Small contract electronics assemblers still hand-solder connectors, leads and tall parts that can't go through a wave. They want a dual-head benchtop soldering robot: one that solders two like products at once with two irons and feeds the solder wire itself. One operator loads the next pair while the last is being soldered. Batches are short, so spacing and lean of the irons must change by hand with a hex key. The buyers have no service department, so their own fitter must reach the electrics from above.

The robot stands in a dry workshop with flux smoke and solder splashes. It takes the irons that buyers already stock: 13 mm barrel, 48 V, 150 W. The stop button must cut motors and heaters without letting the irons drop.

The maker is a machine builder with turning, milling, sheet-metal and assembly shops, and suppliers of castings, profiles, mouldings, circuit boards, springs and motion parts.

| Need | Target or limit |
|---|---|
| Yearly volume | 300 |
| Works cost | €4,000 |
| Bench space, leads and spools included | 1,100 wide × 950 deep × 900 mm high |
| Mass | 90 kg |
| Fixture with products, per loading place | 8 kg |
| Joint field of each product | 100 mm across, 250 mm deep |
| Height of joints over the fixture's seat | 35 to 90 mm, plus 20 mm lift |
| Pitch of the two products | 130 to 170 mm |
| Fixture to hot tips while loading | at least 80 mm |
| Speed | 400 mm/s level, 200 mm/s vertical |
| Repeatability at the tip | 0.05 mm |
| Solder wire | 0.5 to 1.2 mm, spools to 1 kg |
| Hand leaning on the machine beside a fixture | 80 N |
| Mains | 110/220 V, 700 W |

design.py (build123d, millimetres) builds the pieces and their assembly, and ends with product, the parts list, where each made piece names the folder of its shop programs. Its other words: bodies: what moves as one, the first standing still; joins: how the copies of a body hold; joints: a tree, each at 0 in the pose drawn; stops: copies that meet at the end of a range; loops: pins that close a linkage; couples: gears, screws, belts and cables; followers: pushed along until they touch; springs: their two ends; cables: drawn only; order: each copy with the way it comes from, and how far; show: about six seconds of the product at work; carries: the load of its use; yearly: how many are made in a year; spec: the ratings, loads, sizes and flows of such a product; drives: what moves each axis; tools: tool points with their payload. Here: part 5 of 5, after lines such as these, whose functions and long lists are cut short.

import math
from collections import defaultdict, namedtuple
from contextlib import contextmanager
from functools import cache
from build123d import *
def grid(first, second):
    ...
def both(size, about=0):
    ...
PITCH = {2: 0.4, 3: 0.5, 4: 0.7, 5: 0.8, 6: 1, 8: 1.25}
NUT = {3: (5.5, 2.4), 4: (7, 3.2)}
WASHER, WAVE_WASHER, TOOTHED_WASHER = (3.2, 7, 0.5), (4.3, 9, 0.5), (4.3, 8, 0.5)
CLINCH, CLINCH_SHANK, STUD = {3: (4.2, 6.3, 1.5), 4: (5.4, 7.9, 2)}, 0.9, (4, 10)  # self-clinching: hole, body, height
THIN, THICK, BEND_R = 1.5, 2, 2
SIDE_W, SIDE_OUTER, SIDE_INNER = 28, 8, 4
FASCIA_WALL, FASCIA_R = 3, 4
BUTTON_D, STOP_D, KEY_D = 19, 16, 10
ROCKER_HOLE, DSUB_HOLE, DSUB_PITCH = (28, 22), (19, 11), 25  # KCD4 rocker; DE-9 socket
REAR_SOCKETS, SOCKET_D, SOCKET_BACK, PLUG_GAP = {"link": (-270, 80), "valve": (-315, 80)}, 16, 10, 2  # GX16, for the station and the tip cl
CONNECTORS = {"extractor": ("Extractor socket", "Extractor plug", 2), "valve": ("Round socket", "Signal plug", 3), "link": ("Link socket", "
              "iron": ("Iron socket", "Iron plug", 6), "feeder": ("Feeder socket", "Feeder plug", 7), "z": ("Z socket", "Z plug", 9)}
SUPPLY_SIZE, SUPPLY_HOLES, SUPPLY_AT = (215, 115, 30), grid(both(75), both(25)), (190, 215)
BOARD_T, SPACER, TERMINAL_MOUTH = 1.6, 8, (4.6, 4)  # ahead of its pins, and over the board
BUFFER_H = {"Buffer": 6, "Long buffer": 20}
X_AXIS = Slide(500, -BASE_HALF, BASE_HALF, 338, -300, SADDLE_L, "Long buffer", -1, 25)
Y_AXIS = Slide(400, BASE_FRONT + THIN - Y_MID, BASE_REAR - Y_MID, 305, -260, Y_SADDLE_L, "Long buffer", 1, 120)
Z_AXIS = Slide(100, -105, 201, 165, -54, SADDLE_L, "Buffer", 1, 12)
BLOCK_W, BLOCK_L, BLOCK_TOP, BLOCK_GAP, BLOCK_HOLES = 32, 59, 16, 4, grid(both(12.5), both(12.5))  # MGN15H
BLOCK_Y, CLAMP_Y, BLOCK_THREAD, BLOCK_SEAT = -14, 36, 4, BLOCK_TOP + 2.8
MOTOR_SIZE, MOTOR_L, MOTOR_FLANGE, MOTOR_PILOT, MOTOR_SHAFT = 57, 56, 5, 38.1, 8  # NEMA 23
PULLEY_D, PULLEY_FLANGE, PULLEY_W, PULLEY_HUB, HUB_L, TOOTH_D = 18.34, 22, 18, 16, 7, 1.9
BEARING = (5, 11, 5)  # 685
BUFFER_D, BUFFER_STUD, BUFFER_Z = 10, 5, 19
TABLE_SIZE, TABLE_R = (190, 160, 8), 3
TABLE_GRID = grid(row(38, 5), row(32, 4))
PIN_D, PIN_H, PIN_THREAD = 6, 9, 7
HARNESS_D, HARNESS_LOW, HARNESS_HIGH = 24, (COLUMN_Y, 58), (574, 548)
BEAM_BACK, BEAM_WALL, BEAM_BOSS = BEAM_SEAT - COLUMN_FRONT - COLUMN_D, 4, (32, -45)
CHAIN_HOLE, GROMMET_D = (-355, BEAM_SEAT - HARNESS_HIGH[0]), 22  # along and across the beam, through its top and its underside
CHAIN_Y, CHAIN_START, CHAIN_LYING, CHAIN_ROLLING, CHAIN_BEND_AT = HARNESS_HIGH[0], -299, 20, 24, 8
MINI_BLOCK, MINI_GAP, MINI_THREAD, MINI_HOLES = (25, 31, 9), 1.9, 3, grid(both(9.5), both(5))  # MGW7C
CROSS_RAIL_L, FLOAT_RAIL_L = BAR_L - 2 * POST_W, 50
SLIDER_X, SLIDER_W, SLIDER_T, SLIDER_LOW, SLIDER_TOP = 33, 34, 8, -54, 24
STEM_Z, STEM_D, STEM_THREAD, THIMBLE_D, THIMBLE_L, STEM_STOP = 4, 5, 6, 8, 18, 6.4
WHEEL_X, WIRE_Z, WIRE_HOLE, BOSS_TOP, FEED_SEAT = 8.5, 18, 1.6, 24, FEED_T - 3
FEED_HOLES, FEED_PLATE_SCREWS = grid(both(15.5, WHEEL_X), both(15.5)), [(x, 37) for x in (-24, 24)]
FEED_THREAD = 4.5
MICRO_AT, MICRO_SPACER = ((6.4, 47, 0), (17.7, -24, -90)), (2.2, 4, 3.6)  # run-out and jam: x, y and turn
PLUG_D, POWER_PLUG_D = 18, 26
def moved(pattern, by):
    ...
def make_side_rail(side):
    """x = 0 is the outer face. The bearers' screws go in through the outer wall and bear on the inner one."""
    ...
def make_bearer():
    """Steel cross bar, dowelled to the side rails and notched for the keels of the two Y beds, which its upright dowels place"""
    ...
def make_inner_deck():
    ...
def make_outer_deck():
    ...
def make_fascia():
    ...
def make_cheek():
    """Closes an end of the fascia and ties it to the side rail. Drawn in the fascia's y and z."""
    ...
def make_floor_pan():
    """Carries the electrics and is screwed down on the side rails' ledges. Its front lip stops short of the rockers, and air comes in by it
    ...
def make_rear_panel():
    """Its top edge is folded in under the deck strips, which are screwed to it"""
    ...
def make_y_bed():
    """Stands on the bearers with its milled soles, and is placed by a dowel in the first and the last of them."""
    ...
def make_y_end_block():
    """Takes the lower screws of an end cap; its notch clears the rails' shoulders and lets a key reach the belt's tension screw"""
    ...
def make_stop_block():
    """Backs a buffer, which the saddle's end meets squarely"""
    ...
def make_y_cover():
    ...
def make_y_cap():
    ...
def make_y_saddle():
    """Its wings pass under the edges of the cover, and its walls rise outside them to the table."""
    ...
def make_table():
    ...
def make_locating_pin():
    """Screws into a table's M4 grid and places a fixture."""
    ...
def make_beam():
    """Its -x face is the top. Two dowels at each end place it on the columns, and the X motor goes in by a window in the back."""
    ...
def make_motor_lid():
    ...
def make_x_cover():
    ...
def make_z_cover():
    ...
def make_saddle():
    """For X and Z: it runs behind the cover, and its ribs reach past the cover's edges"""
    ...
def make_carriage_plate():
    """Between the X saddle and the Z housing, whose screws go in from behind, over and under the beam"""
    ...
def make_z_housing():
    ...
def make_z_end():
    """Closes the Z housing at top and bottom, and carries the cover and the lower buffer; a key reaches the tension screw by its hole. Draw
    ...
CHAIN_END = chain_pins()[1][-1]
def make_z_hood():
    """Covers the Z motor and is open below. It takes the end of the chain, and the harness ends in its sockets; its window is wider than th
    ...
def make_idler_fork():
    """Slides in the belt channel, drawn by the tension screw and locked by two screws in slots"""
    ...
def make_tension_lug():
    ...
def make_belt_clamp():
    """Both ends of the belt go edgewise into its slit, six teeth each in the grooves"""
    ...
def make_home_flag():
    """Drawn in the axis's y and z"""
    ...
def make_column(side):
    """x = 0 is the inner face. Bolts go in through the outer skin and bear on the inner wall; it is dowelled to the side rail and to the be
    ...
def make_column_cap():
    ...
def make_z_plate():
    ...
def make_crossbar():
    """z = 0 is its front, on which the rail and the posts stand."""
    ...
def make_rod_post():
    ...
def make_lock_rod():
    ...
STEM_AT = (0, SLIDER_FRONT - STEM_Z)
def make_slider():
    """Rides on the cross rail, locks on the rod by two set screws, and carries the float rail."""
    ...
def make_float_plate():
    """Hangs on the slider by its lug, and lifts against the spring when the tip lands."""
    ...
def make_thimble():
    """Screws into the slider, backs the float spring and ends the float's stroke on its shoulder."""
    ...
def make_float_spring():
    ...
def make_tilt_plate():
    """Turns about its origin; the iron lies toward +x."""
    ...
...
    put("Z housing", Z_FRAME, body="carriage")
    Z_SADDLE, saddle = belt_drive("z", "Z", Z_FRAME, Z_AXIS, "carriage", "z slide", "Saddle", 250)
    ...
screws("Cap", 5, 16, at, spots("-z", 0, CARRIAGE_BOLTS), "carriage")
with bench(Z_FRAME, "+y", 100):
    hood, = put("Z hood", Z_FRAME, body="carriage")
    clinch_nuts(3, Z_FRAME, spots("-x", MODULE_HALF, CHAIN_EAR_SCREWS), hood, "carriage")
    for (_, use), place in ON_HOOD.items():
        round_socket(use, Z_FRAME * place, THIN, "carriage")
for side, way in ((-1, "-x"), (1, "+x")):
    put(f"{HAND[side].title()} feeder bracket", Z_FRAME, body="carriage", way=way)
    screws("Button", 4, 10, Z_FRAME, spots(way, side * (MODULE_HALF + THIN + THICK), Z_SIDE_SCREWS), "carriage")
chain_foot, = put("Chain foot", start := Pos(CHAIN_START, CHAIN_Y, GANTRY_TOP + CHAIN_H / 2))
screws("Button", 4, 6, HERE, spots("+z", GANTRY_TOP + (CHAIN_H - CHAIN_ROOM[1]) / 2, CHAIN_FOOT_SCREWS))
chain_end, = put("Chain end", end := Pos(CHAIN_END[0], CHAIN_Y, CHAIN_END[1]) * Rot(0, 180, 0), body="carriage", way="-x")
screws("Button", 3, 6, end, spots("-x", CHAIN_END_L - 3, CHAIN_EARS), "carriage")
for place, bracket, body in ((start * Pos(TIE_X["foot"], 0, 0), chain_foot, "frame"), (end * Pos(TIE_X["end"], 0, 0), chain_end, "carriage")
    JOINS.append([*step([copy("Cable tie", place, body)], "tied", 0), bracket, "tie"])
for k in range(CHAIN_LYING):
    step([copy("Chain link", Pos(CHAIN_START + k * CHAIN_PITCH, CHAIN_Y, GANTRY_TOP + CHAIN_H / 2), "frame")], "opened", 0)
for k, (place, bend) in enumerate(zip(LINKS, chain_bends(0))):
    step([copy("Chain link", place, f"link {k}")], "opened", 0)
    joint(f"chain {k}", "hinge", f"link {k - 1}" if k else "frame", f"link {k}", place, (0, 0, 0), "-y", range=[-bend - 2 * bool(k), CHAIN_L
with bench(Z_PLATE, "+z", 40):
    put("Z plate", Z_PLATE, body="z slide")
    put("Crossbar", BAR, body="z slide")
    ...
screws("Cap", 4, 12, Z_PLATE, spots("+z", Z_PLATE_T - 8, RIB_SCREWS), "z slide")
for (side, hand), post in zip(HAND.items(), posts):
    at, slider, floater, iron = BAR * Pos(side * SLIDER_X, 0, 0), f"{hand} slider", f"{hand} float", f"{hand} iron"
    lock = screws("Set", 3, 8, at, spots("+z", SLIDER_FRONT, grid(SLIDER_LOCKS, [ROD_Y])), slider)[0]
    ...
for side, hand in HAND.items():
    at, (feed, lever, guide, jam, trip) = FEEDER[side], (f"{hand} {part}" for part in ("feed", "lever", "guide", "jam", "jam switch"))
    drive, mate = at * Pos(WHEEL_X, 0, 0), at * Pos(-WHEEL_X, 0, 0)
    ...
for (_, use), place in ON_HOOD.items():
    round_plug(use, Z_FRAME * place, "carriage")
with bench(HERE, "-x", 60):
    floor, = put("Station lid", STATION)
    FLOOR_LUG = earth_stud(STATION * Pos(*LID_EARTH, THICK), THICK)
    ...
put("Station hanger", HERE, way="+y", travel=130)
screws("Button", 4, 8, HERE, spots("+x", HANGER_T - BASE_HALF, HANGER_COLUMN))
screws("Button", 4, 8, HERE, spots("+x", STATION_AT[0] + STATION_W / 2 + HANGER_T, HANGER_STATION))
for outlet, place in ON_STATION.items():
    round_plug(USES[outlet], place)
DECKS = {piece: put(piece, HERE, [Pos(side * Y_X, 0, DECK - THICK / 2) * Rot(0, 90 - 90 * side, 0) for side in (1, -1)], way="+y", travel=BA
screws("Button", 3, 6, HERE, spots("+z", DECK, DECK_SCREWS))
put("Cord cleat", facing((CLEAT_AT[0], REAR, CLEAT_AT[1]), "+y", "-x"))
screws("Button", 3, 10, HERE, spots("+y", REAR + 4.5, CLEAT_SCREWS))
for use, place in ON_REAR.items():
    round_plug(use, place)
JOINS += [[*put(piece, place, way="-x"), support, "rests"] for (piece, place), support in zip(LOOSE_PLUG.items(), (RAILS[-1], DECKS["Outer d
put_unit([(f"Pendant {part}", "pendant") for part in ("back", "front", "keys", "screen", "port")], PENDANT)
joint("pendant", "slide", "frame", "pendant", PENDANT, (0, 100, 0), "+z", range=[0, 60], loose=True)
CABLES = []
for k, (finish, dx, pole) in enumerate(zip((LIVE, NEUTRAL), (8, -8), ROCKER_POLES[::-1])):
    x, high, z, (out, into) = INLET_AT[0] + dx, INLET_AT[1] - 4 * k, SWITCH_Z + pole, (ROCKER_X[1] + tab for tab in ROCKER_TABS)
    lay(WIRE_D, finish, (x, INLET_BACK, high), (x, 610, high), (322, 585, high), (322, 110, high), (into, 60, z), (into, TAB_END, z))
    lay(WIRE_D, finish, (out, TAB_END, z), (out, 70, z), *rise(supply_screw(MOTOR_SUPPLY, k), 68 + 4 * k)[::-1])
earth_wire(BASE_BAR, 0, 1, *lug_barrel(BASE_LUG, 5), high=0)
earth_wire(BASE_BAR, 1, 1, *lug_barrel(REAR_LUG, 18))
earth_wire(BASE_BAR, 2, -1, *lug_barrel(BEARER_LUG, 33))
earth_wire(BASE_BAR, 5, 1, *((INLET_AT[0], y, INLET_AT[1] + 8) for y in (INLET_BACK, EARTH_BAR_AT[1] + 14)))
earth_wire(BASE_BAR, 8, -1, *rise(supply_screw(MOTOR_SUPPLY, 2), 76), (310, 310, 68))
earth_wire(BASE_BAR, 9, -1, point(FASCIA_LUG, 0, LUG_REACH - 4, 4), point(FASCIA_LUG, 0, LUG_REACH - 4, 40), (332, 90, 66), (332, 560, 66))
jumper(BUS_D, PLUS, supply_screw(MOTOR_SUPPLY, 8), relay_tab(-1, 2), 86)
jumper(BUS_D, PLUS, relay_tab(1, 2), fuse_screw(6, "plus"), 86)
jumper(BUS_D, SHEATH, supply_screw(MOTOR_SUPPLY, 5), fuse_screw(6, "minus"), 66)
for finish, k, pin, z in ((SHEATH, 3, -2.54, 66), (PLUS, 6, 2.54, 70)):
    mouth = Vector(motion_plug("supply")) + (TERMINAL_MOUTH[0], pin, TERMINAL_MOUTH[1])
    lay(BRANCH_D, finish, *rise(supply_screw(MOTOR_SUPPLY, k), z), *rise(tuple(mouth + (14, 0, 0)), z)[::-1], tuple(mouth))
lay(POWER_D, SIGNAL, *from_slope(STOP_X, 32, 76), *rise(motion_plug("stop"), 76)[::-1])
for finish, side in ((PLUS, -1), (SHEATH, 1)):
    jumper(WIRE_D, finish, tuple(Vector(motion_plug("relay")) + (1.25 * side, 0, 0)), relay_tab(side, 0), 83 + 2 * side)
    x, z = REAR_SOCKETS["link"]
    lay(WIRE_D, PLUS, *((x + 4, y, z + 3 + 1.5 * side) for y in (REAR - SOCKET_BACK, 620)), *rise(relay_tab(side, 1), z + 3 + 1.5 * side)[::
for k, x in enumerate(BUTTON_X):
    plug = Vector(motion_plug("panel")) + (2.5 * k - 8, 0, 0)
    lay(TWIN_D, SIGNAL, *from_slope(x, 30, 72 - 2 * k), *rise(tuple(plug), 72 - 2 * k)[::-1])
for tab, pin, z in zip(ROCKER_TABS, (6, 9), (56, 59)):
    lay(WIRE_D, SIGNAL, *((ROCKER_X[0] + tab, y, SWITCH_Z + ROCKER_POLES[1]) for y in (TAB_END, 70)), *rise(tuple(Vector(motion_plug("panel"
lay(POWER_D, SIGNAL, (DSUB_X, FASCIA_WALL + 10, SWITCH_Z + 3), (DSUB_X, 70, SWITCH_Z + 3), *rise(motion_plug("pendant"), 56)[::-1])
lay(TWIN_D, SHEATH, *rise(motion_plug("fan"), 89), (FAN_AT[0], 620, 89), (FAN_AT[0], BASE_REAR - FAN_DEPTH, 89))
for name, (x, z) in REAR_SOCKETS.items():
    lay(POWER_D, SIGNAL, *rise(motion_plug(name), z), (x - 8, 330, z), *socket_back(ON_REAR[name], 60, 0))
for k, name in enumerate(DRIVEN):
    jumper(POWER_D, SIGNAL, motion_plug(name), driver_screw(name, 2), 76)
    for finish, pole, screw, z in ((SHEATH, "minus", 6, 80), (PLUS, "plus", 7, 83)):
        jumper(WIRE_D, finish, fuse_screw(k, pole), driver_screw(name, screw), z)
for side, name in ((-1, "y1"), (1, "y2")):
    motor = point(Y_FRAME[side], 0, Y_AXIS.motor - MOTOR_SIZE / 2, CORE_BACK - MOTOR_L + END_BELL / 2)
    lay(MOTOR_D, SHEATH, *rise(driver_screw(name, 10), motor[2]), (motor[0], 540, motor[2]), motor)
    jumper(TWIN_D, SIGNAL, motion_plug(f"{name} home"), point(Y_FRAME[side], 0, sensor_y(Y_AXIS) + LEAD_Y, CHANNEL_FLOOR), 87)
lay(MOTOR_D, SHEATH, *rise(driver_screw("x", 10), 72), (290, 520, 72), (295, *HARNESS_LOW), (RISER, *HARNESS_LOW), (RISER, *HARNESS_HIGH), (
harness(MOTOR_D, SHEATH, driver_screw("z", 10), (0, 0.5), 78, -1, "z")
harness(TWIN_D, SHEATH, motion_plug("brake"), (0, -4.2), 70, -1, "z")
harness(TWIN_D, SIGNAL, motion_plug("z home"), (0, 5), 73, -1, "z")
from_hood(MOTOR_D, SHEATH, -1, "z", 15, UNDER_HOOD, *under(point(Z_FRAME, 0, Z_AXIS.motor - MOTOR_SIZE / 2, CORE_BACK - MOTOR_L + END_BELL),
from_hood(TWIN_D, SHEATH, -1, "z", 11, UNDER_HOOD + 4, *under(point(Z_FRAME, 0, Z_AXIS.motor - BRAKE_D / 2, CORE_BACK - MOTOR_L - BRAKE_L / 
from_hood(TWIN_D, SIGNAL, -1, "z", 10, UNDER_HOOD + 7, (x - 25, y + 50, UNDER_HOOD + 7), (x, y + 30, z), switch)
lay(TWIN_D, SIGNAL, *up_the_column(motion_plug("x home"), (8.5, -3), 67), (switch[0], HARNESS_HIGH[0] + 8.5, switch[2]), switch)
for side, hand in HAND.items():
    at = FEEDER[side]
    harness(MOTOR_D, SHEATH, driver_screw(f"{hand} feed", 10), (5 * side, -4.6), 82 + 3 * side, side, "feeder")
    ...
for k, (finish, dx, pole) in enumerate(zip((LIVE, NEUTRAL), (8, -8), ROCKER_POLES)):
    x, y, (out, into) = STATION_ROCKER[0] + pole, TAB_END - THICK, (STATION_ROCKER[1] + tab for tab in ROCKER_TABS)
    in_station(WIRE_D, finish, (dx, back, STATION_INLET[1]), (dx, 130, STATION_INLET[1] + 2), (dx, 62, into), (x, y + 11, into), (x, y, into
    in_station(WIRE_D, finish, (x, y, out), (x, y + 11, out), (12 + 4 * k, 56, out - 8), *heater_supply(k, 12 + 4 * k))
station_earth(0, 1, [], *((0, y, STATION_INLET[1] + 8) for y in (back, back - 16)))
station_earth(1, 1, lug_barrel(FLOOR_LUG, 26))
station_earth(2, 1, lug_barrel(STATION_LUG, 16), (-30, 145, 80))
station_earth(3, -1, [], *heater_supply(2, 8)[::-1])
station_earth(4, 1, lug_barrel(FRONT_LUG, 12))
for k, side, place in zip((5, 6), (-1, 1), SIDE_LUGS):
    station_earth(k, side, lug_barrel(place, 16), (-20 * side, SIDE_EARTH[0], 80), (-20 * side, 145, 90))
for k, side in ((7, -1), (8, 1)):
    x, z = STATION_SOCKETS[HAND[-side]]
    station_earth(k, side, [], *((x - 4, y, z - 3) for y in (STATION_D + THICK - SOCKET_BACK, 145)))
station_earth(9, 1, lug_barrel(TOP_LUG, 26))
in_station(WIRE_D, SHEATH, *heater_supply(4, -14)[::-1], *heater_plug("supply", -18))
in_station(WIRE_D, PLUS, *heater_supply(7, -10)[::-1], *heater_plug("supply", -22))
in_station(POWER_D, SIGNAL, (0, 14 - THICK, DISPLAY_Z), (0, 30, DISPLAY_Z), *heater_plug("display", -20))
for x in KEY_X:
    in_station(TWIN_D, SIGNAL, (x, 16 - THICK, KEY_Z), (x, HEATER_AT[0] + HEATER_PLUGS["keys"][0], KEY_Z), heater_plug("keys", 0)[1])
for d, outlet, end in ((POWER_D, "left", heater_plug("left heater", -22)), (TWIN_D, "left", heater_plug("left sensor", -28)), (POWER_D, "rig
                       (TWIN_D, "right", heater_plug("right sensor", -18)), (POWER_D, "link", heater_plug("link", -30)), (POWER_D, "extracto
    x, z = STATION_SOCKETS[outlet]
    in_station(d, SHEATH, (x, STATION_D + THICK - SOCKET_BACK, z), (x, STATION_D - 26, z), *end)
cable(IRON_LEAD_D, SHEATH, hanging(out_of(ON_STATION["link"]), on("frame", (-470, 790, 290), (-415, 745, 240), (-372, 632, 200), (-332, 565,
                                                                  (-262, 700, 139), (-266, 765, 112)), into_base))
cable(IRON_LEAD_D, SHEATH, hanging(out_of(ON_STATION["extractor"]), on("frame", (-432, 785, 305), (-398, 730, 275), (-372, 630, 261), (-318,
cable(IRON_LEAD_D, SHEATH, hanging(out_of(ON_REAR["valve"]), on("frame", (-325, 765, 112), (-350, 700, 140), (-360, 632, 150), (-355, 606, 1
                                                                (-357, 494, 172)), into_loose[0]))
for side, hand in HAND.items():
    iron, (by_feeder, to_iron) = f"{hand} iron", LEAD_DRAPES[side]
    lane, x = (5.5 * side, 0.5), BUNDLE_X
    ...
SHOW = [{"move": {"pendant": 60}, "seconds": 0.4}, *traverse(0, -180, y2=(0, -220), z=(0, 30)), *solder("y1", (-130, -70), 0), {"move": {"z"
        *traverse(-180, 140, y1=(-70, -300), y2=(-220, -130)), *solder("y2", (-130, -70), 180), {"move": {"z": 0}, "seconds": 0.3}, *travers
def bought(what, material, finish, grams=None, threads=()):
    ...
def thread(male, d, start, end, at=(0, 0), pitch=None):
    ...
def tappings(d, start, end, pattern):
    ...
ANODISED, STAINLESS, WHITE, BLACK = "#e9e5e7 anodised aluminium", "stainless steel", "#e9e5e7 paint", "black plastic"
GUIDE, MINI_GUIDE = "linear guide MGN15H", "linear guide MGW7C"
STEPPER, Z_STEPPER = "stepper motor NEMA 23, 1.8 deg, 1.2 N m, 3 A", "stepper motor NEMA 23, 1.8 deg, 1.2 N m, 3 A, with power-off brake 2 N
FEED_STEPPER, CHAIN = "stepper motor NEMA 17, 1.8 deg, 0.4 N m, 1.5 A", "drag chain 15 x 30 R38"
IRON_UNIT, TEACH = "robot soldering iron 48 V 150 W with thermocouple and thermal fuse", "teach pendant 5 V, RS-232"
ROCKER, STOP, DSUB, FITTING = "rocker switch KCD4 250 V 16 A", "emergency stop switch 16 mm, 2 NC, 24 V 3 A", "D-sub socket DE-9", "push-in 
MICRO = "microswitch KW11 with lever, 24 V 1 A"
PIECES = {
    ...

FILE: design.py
    "Ball block": bought(GUIDE, "steel", "steel", 92, tappings(3, BLOCK_TOP, BLOCK_TOP - BLOCK_THREAD, BLOCK_HOLES)),
    "Cross rail": bought(MINI_GUIDE, "steel", "blackened steel", 100),
    "Float rail": bought(MINI_GUIDE, "steel", "steel", 25),
    "Mini block": bought(MINI_GUIDE, "steel", "steel", 20, tappings(3, MINI_BLOCK[2], MINI_BLOCK[2] - MINI_THREAD, MINI_HOLES)),
    **{name: bought(f"polyurethane buffer {BUFFER_D} x {height}, 90 Shore A, with M3 stud", "rubber", "black rubber", threads=[thread(True, 3, 0, -BUFFER_STUD)])
       for name, height in BUFFER_H.items()},
    "Stator": bought(STEPPER, "steel", "black paint", 530),
    "Rotor": bought(STEPPER, "steel", "steel", 190),
    "Z stator": bought(Z_STEPPER, "steel", "black paint", 530),
    "Z rotor": bought(Z_STEPPER, "steel", "steel", 190),
    "Z brake": bought(Z_STEPPER, "steel", "black paint", 300),
    "Feed stator": bought(FEED_STEPPER, "steel", "black paint", 220, tappings(3, 0, -FEED_THREAD, moved(FEED_HOLES, (-WHEEL_X, 0)))),
    "Feed rotor": bought(FEED_STEPPER, "steel", "steel", 60),
    "Pulley": bought("timing pulley HTD 3M, 20 teeth, bore 8", "aluminium", "aluminium",
                     threads=[{"male": False, "d": 4, "pitch": PITCH[4], **{end: [x * d / 2, y * d / 2, HUB_SCREW_Z] for end, d in (("from", PULLEY_HUB), ("to", MOTOR_SHAFT))}}
                              for x, y in ((1, 0), (0, 1))]),
    "Idler": bought("timing idler HTD 3M, 20 teeth, for two 685 bearings", "aluminium", "aluminium"),
    "Bearing inner ring": {"bought": "BEARING 685"},
    "Bearing outer ring": {"bought": "BEARING 685"},
    "Bearing spacer": bought("spacer sleeve 5 x 7 x 8", "steel", "steel"),
    "Shim": bought("shim ring 5 x 7 x 0.5", "steel", "steel"),
    "Home switch": bought("slotted optical switch 24 V NPN", "PBT", BLACK),
    "Foot": bought("machine foot 36 x 20 with M8 stud", "rubber", "black rubber", 45, [thread(True, 8, 0, 12)]),
    "Station foot": {"bought": "FOOT 12x6"},
    "Push button": bought("push button 19 mm, 24 V 3 A", "steel", STAINLESS, 22, [thread(True, BUTTON_D, 0, -16, pitch=1)]),
    "Button nut": bought("panel nut M19 x 1", "brass", "nickel", threads=[thread(False, BUTTON_D, 0, 3, pitch=1)]),
    "Stop switch": bought(STOP, "PC", "#e8a33a plastic", threads=[thread(True, STOP_D, 0, -13, pitch=1)]),
    "Stop mushroom": bought(STOP, "PC", "#e0242c plastic"),
    "Panel nut": bought("panel nut M16 x 1", "brass", "nickel", threads=[thread(False, STOP_D, 0, 3, pitch=1)]),
    "Key": bought("push button 10 mm, 24 V 1 A", "PC", "#f0dc1e plastic", threads=[thread(True, KEY_D, 0, -8, pitch=0.75)]),
    "Key nut": bought("panel nut M10 x 0.75", "brass", "nickel", threads=[thread(False, KEY_D, 0, 2, pitch=0.75)]),
    "Rocker body": bought(ROCKER, "PA6", BLACK),
    "Green rocker": bought(ROCKER, "PC", "#0c8a4c plastic"),
    "Red rocker": bought(ROCKER, "PC", "#c0181c plastic"),
    "Station rocker body": bought(ROCKER, "PA6", BLACK),
    "Station rocker": bought(ROCKER, "PC", "#c0181c plastic"),
    "Display": bought("panel LCD module 128 x 64, 3.3 V, I2C", "ABS", "#5f8582 plastic", 25),
    "Pendant socket shell": bought(DSUB, "steel", "nickel", 7, tappings(3, 0, -3, grid(both(DSUB_PITCH / 2), [0]))),
    "Pendant socket insert": bought(DSUB, "PBT", "#2456c8 plastic"),
    "Jack post": bought("D-sub jack post M3", "brass", "nickel", threads=[thread(True, 3, 0, -6)]),
    "Mains inlet": bought("IEC C14 inlet with fuse and filter, 250 V 6 A", "PA6", BLACK, 55),
    **{socket: bought(f"panel socket GX16, {poles} poles, 125 V 5 A", "zinc", "nickel", 10, [thread(True, SOCKET_D, 0, -SOCKET_BACK, pitch=1), thread(True, SOCKET_D, 1.5, 7, pitch=1)])
       for socket, _, poles in CONNECTORS.values()},
    **{plug: bought(f"cable plug GX16, {poles} poles, 125 V 5 A", "zinc", "nickel", 20, [thread(False, SOCKET_D, 0, 5, pitch=1)]) for _, plug, poles in CONNECTORS.values()},
    "Power plug": bought("cable plug WS20, 2 poles, 250 V 10 A", "PA6", BLACK, 35),
    "Fan": bought("fan 60 x 15, 24 V 2 W", "PBT", BLACK, 35),
    "Cord cleat": bought("cord cleat for 7 mm cord", "PA6", BLACK),
    "Grommet": bought("grommet 22 x 4", "rubber", "black rubber"),
    "Harness grommet": bought("sleeve grommet 24 x 28", "rubber", "black rubber"),
    "Motor supply": bought("switching power supply 110/220 V to 24 V 350 W", "aluminium", "aluminium", 760, tappings(4, 0, 6, SUPPLY_HOLES)),
    "Heater supply": bought("switching power supply 110/220 V to 48 V 350 W", "aluminium", "aluminium", 760, tappings(4, 0, 6, SUPPLY_HOLES)),
    "Stepper driver": bought("stepper driver DM542, 24 V 4.2 A", "aluminium", "black paint", 280),
    "Stop relay": bought("power relay, coil 24 V with diode, 2 contacts 30 A", "PC", "#d8d2b8 plastic", 90),
    "Fuse block": bought("fuse block 32 V 30 A with minus bus and six blade fuses of 5 A", "PA6", BLACK, 110),
    "Earth bar": bought("earth terminal bar, 10 ways", "brass", "brass"),
    "Cable tie": bought("cable tie 3.6 x 100", "PA6", BLACK),
    "Toothed washer": bought("toothed lock washer DIN 6798, for M4", "steel", STAINLESS),
    "Earth lug": bought("earth ring terminal M4", "copper", "tin"),
    "Board spacer": bought("hexagon spacer M3 x 8", "brass", "brass", threads=[thread(False, 3, 0, SPACER)]),
    **{f"Chain {part}": bought(CHAIN, "PA6", "#2c2e30 plastic") for part in ("link", "foot", "end")},
    "Iron handle": bought(IRON_UNIT, "steel", STAINLESS, 50),
    "Iron heater": bought(IRON_UNIT, "ceramic", "white plastic"),
    "Iron nut": bought(IRON_UNIT, "steel", "#9a8f84 stainless steel"),
    "Iron tip": bought(IRON_UNIT, "copper", "blackened steel"),
    "Needle": bought("solder feed needle, bore 1.4, with barbed spigot for 4 x 2.5 tube", "steel", STAINLESS),
    "Tube fitting": bought(FITTING, "brass", "brass", threads=[thread(False, 5, 0, FITTING_THREAD)]),
    "Fitting collar": bought(FITTING, "acetal", "#2a44b0 plastic"),
    "Microswitch": bought(MICRO, "PBT", BLACK),
    "Switch lever": bought(MICRO, "steel", STAINLESS),
    "Switch spacer": bought("spacer sleeve for M2, 4 x 3.6", "brass", "nickel"),
    "Pendant back": bought(TEACH, "ABS", "#ee8430 plastic", 130),
    "Pendant front": bought(TEACH, "ABS", "#33353a plastic", 200),
    "Pendant keys": bought(TEACH, "silicone", "#b9bcc0 plastic"),
    "Pendant screen": bought(TEACH, "glass", "#7f9fc8 plastic"),
    "Pendant port": bought(TEACH, "steel", "nickel"),
}
PIECES["Locating pin"]["threads"] = [thread(True, 4, 0, -PIN_THREAD)]
PIECES["Table"]["threads"] = tappings(4, TABLE_SIZE[2], 0, TABLE_GRID)
PIECES["Stud M4x10"]["finish"] = "black paint"  # its flush head is coated with its panel
PIECES["Wire nozzle"]["threads"] = [thread(True, 5, NOZZLE_SEAT, NOZZLE_END)]
PIECES["Thimble"]["threads"] = [thread(True, 4, 0, -STEM_THREAD)]
PIECES["Slider"]["threads"] = [{"male": False, "d": 4, "pitch": PITCH[4], "from": [0, SLIDER_TOP, STEM_AT[1]], "to": [0, SLIDER_TOP - STEM_THREAD - 1, STEM_AT[1]]}]


def copies(piece, shape):
    return [place * shape for place in PLACES[piece]]


if __name__ == "__main__":
    assembly = Compound(children=[
        *copies("Left side rail", make_side_rail(-1)),  # Left side rail
        *copies("Right side rail", make_side_rail(1)),  # Right side rail
        *copies("Bearer", make_bearer()),  # Bearer
        *copies("Fascia", make_fascia()),  # Fascia
        *copies("Cheek", make_cheek()),  # Cheek
        *copies("Inner deck", make_inner_deck()),  # Inner deck
        *copies("Outer deck", make_outer_deck()),  # Outer deck
        *copies("Y bed", make_y_bed()),  # Y bed
        *copies("Idler fork", make_idler_fork()),  # Idler fork
        *copies("Tension lug", make_tension_lug()),  # Tension lug
        *copies("Belt clamp", make_belt_clamp()),  # Belt clamp
        *copies("Home flag", make_home_flag()),  # Home flag
        *copies("Y saddle", make_y_saddle()),  # Y saddle
        *copies("Stop block", make_stop_block()),  # Stop block
        *copies("Y end block", make_y_end_block()),  # Y end block
        *copies("Y cover", make_y_cover()),  # Y cover
        *copies("Y end cap", make_y_cap()),  # Y end cap
        *copies("Table", make_table()),  # Table
        *copies("Locating pin", make_locating_pin()),  # Locating pin
        *copies("Floor pan", make_floor_pan()),  # Floor pan
        *copies("Motion board", make_motion_board()),  # Motion board
        *copies("Rear panel", make_rear_panel()),  # Rear panel
        *copies("Beam", make_beam()),  # Beam
        *copies("Saddle", make_saddle()),  # Saddle
        *copies("Motor lid", make_motor_lid()),  # Motor lid
        *copies("Left column", make_column(-1)),  # Left column
        *copies("Column cap", make_column_cap()),  # Column cap
        *copies("Right column", make_column(1)),  # Right column
        *copies("X cover", make_x_cover()),  # X cover
        *copies("Carriage plate", make_carriage_plate()),  # Carriage plate
        *copies("Z housing", make_z_housing()),  # Z housing
        *copies("Z end", make_z_end()),  # Z end
        *copies("Z cover", make_z_cover()),  # Z cover
        *copies("Z hood", make_z_hood()),  # Z hood
        *copies("Left feeder bracket", make_feeder_bracket(-1)),  # Left feeder bracket
        *copies("Right feeder bracket", make_feeder_bracket(1)),  # Right feeder bracket
        *copies("Z plate", make_z_plate()),  # Z plate
        *copies("Crossbar", make_crossbar()),  # Crossbar
        *copies("Slider", make_slider()),  # Slider
        *copies("Rod post", make_rod_post()),  # Rod post
        *copies("Lock rod", make_lock_rod()),  # Lock rod
        *copies("Float plate", make_float_plate()),  # Float plate
        *copies("Float spring", make_float_spring()),  # Float spring
        *copies("Thimble", make_thimble()),  # Thimble
        *copies("Tilt plate", make_tilt_plate()),  # Tilt plate
        *copies("Iron sleeve", make_iron_sleeve()),  # Iron sleeve
        *copies("Collar", make_collar()),  # Collar
        *copies("Stalk", make_stalk()),  # Stalk
        *copies("Swivel", make_swivel()),  # Swivel
        *copies("Needle eye", make_needle_eye()),  # Needle eye
        *copies("Feed block", make_feed_block()),  # Feed block
        *copies("Feed lever", make_feed_lever()),  # Feed lever
        *copies("Guide axle", make_guide_axle()),  # Guide axle
        *copies("Lever spring", make_lever_spring()),  # Lever spring
        *copies("Wire bush", make_wire_bush()),  # Wire bush
        *copies("Wire nozzle", make_wire_nozzle()),  # Wire nozzle
        *copies("Jam spring", make_jam_spring()),  # Jam spring
        *copies("Feed gear", make_feed_gear()),  # Feed gear
        *copies("Feed blade", make_feed_blade()),  # Feed blade
        *copies("Guide wheel", make_guide_wheel()),  # Guide wheel
        *copies("Feeder plate", make_feeder_plate()),  # Feeder plate
        *copies("Spool pin", make_spool_pin()),  # Spool pin
        *copies("Spool keeper", make_spool_keeper()),  # Spool keeper
        *copies("Station lid", make_station_lid()),  # Station lid
        *copies("Right station side", make_station_side(1)),  # Right station side
        *copies("Left station side", make_station_side(-1)),  # Left station side
        *copies("Heater board", make_heater_board()),  # Heater board
        *copies("Station front", make_station_front()),  # Station front
        *copies("Station back", make_station_back()),  # Station back
        *copies("Station hanger", make_station_hanger()),  # Station hanger
        *copies("Harness grommet", make_grommet(HARNESS_D, SIDE_W)),  # Harness grommet
        *copies("Earth lug", make_earth_lug()),  # Earth lug
        *copies("Toothed washer", make_ring(*TOOTHED_WASHER)),  # Toothed washer
        *copies("Foot", make_foot()),  # Foot
        *copies("Push button", make_push_button()),  # Push button
        *copies("Button nut", make_nut(BUTTON_D, 22, 3)),  # Button nut
        *copies("Stop switch", make_stop_switch()),  # Stop switch
        *copies("Stop mushroom", make_stop_mushroom()),  # Stop mushroom
        *copies("Panel nut", make_nut(STOP_D, 19, 3)),  # Panel nut
        *copies("Rocker body", make_rocker_body(FASCIA_WALL)),  # Rocker body
        *copies("Green rocker", make_rocker()),  # Green rocker
        *copies("Red rocker", make_rocker()),  # Red rocker
        *copies("Pendant socket shell", make_dsub_shell()),  # Pendant socket shell
        *copies("Pendant socket insert", make_dsub_insert()),  # Pendant socket insert
        *copies("Jack post", make_jack_post()),  # Jack post
        *copies("Y rail", make_rail(Y_AXIS)),  # Y rail
        *copies("Ball block", make_block()),  # Ball block
        *copies("Buffer", make_buffer(BUFFER_H["Buffer"])),  # Buffer
        *copies("Long buffer", make_buffer(BUFFER_H["Long buffer"])),  # Long buffer
        *copies("Home switch", make_home_switch()),  # Home switch
        *copies("Stator", make_stator()),  # Stator
        *copies("Rotor", make_rotor()),  # Rotor
        *copies("Pulley", make_pulley()),  # Pulley
        *copies("Idler", make_idler()),  # Idler
        *copies("Bearing spacer", make_ring(BEARING[0] + 0.05, 6.8, PULLEY_W - 2 * BEARING[2])),  # Bearing spacer
        *copies("Bearing inner ring", make_ring(BEARING[0], 6.9, BEARING[2])),  # Bearing inner ring
        *copies("Bearing outer ring", make_ring(7, *BEARING[1:])),  # Bearing outer ring
        *copies("Shim", make_ring(BEARING[0] + 0.05, 6.8, 0.5)),  # Shim
        *copies("Y belt", make_belt(Y_AXIS)),  # Y belt
        *copies("Motor supply", make_supply()),  # Motor supply
        *copies("Stepper driver", make_driver()),  # Stepper driver
        *copies("Stop relay", make_relay()),  # Stop relay
        *copies("Fuse block", make_fuse_block()),  # Fuse block
        *copies("Earth bar", make_earth_bar()),  # Earth bar
        *copies("Board spacer", make_nut(3, 5.5, SPACER)),  # Board spacer
        *copies("Fan", make_fan()),  # Fan
        *copies("Mains inlet", make_inlet()),  # Mains inlet
        *copies("Extractor socket", make_round_socket("extractor")),  # Extractor socket
        *copies("Round socket", make_round_socket("valve")),  # Round socket
        *copies("Link socket", make_round_socket("link")),  # Link socket
        *copies("Iron socket", make_round_socket("iron")),  # Iron socket
        *copies("Feeder socket", make_round_socket("feeder")),  # Feeder socket
        *copies("Z socket", make_round_socket("z")),  # Z socket
        *copies("Cord cleat", make_cord_cleat()),  # Cord cleat
        *copies("X rail", make_rail(X_AXIS)),  # X rail
        *copies("X belt", make_belt(X_AXIS)),  # X belt
        *copies("Grommet", make_grommet(GROMMET_D, BEAM_WALL)),  # Grommet
        *copies("Z rail", make_rail(Z_AXIS)),  # Z rail
        *copies("Z stator", make_stator()),  # Z stator
        *copies("Z rotor", make_rotor()),  # Z rotor
        *copies("Z brake", make_brake()),  # Z brake
        *copies("Z belt", make_belt(Z_AXIS)),  # Z belt
        *copies("Chain foot", make_chain_foot()),  # Chain foot
        *copies("Chain end", make_chain_end()),  # Chain end
        *copies("Chain link", make_chain_link()),  # Chain link
        *copies("Cable tie", make_cable_tie()),  # Cable tie
        *copies("Cross rail", make_mini_rail(CROSS_RAIL_L)),  # Cross rail
        *copies("Mini block", make_mini_block()),  # Mini block
        *copies("Float rail", make_mini_rail(FLOAT_RAIL_L)),  # Float rail
        *copies("Iron handle", make_iron_handle()),  # Iron handle
        *copies("Iron heater", make_iron_heater()),  # Iron heater
        *copies("Iron nut", make_iron_nut()),  # Iron nut
        *copies("Iron tip", make_iron_tip()),  # Iron tip
        *copies("Needle", make_needle()),  # Needle
        *copies("Feed stator", make_feed_stator()),  # Feed stator
        *copies("Feed rotor", make_feed_rotor()),  # Feed rotor
        *copies("Tube fitting", make_tube_fitting()),  # Tube fitting
        *copies("Fitting collar", make_fitting_collar()),  # Fitting collar
        *copies("Switch spacer", make_ring(*MICRO_SPACER)),  # Switch spacer
        *copies("Microswitch", make_microswitch()),  # Microswitch
        *copies("Switch lever", make_switch_lever()),  # Switch lever
        *copies("Heater supply", make_supply()),  # Heater supply
        *copies("Station foot", make_station_foot()),  # Station foot
        *copies("Display", make_display()),  # Display
        *copies("Key", make_key()),  # Key
        *copies("Key nut", make_nut(KEY_D, 13, 2)),  # Key nut
        *copies("Station rocker body", make_rocker_body(THICK)),  # Station rocker body
        *copies("Station rocker", make_rocker()),  # Station rocker
        *copies("Extractor plug", make_round_plug("extractor")),  # Extractor plug
        *copies("Signal plug", make_round_plug("valve")),  # Signal plug
        *copies("Link plug", make_round_plug("link")),  # Link plug
        *copies("Iron plug", make_round_plug("iron")),  # Iron plug
        *copies("Feeder plug", make_round_plug("feeder")),  # Feeder plug
        *copies("Z plug", make_round_plug("z")),  # Z plug
        *copies("Power plug", make_round_plug("extractor", POWER_PLUG_D)),  # Power plug
        *copies("Pendant back", make_pendant_shell(upper=False)),  # Pendant back
        *copies("Pendant front", make_pendant_shell(upper=True)),  # Pendant front
        *copies("Pendant keys", make_pendant_keys()),  # Pendant keys
        *copies("Pendant screen", make_pendant_screen()),  # Pendant screen
        *copies("Pendant port", make_pendant_socket()),  # Pendant port
        *copies("Button screw M3x4", make_button_screw(3, 4)),  # Button screw M3x4
        *copies("Button screw M3x5", make_button_screw(3, 5)),  # Button screw M3x5
        *copies("Button screw M3x6", make_button_screw(3, 6)),  # Button screw M3x6
        *copies("Button screw M3x8", make_button_screw(3, 8)),  # Button screw M3x8
        *copies("Button screw M3x10", make_button_screw(3, 10)),  # Button screw M3x10
        *copies("Button screw M4x6", make_button_screw(4, 6)),  # Button screw M4x6
        *copies("Button screw M4x8", make_button_screw(4, 8)),  # Button screw M4x8
        *copies("Button screw M4x10", make_button_screw(4, 10)),  # Button screw M4x10
        *copies("Button screw M4x12", make_button_screw(4, 12)),  # Button screw M4x12
        *copies("Button screw M4x20", make_button_screw(4, 20)),  # Button screw M4x20
        *copies("Button screw M5x12", make_button_screw(5, 12)),  # Button screw M5x12
        *copies("Button screw M5x16", make_button_screw(5, 16)),  # Button screw M5x16
        *copies("Cap screw M2x16", make_cap_screw(2, 16)),  # Cap screw M2x16
        *copies("Cap screw M3x4", make_cap_screw(3, 4)),  # Cap screw M3x4
        *copies("Cap screw M3x5", make_cap_screw(3, 5)),  # Cap screw M3x5
        *copies("Cap screw M3x6", make_cap_screw(3, 6)),  # Cap screw M3x6
        *copies("Cap screw M3x8", make_cap_screw(3, 8)),  # Cap screw M3x8
        *copies("Cap screw M3x10", make_cap_screw(3, 10)),  # Cap screw M3x10
        *copies("Cap screw M3x12", make_cap_screw(3, 12)),  # Cap screw M3x12
        *copies("Cap screw M3x16", make_cap_screw(3, 16)),  # Cap screw M3x16
        *copies("Cap screw M4x10", make_cap_screw(4, 10)),  # Cap screw M4x10
        *copies("Cap screw M4x12", make_cap_screw(4, 12)),  # Cap screw M4x12
        *copies("Cap screw M4x16", make_cap_screw(4, 16)),  # Cap screw M4x16
        *copies("Cap screw M4x20", make_cap_screw(4, 20)),  # Cap screw M4x20
        *copies("Cap screw M4x25", make_cap_screw(4, 25)),  # Cap screw M4x25
        *copies("Cap screw M5x16", make_cap_screw(5, 16)),  # Cap screw M5x16
        *copies("Cap screw M6x16", make_cap_screw(6, 16)),  # Cap screw M6x16
        *copies("Cap screw M6x20", make_cap_screw(6, 20)),  # Cap screw M6x20
        *copies("Cap screw M8x16", make_cap_screw(8, 16)),  # Cap screw M8x16
        *copies("Clinch nut M3", make_clinch_nut(3)),  # Clinch nut M3
        *copies("Clinch nut M4", make_clinch_nut(4)),  # Clinch nut M4
        *copies("Dowel 4x10", make_dowel(4, 10)),  # Dowel 4x10
        *copies("Dowel 4x16", make_dowel(4, 16)),  # Dowel 4x16
        *copies("Dowel 5x26", make_dowel(5, 26)),  # Dowel 5x26
        *copies("Dowel 6x12", make_dowel(6, 12)),  # Dowel 6x12
        *copies("Nut M3", make_nut(3, *NUT[3])),  # Nut M3
        *copies("Nut M4", make_nut(4, *NUT[4])),  # Nut M4
        *copies("Set screw M3x4", make_set_screw(3, 4)),  # Set screw M3x4
        *copies("Set screw M3x5", make_set_screw(3, 5)),  # Set screw M3x5
        *copies("Set screw M3x8", make_set_screw(3, 8)),  # Set screw M3x8
        *copies("Set screw M3x10", make_set_screw(3, 10)),  # Set screw M3x10
        *copies("Set screw M4x4", make_set_screw(4, 4)),  # Set screw M4x4
        *copies("Set screw M5x4", make_set_screw(5, 4)),  # Set screw M5x4
        *copies("Stud M4x10", make_stud(*STUD)),  # Stud M4x10
        *copies("Washer M3", make_ring(*WASHER)),  # Washer M3
        *copies("Wave washer M4", make_ring(*WAVE_WASHER)),  # Wave washer M4
    ])

product = {
    "name": "Dual-iron, dual-table benchtop soldering robot",
    "yearly": 300,
    "pieces": PIECES,
    "bodies": dict(BODIES),
    "joins": JOINS,
    "joints": JOINTS,
    "stops": STOPS,
    "loops": [{"between": [f"link {CHAIN_ROLLING - 1}", "carriage"], "at": [CHAIN_END[0], CHAIN_Y, CHAIN_END[1]], "axis": [0, 1, 0]}],
    "couples": COUPLES,
    "drives": DRIVES,
    "tools": TOOLS,
    "springs": SPRINGS,
    "followers": FOLLOWERS,

    # Base mains: 110/220 V, 6 A. Fused and filtered inlet, both poles of the red rocker, motor supply.
    #   The earth bar has a way each for inlet, supply, floor pan, rear panel, fascia and rear bearer.
    # 24 V, 14.6 A from the motor supply, on 2.5 mm2:
    #   through the stop relay to the fuse block, and by a 5 A fuse each to six drivers: X, Y1, Y2 and Z at 3 A a phase, the two feeds at 1.5 A, each motor on a four-core cable.
    #   unswitched, on 1.5 mm2, to the motion board's 2 A fuse, and from that to the stop button, the fan, the tip cleaner's socket and the four home switches (plugs "... home"). The steppers run open loop.
    # Stop: the button's first contact feeds the relay's coil (75 mA, plug "relay"), its second the Z brake (0.2 A, plug "brake"). The brake closes in 20 ms, and a capacitor holds the relay
    #   for 90 ms, so that Z is never free. The board also closes the brake when the rail sags under 22 V. It draws the relay in only once it runs, and after a stop only when it is reset.
    # 5 V, 1 A and 3.3 V from the motion board: the drivers' step, direction and enable inputs, the pendant's socket, six buttons and the green feed rocker (plug "panel"),
    #   and each feeder's run-out and jam switches (plugs "... wire").
    # Station mains: 110/220 V, 6 A. Its own fused inlet, rocker and heater supply.
    #   Its earth bar has a way each for inlet, supply, front, back, both sides, top, floor and both iron sockets.
    # 48 V, 7.3 A from the heater supply to the heater board: two channels of 3.1 A, fused at 5 A, each to an iron by a six-core lead with its thermocouple and earth;
    # 12 V, 0.5 A and 3.3 V from the heater board: gate driver, display and three keys. The link lead carries RS-232 between the two boards, and takes the gate driver's 12 V
    #   through the stop relay's second contact: the irons heat only while the base is on and not stopped.
    # X's motor cable rises in the right column; all that goes to the carriage rises in the left one, is tied at both ends of the drag chain and ends in the hood's sockets.
    #   There each iron, each feeder and the Z unit (motor, brake and home switch) has its own plug.
    # A cable of several cores is drawn as one, to the middle of its plug or terminals
    "cables": CABLES,
    "order": BENCHES[0],
    "show": SHOW,
    "carries": [{"on": [f"Table-{n}"], "newtons": 80} for n in (1, 2)] + [{"on": [f"Spool pin-{n}"], "newtons": 10} for n in (1, 2)],
    "spec": {"grams": 80000, "volts": 220, "watts": 700, "hot": {f"Iron {part}-{n}": heat for part, heat in (("heater", 400), ("handle", 60)) for n in (1, 2)}},
}
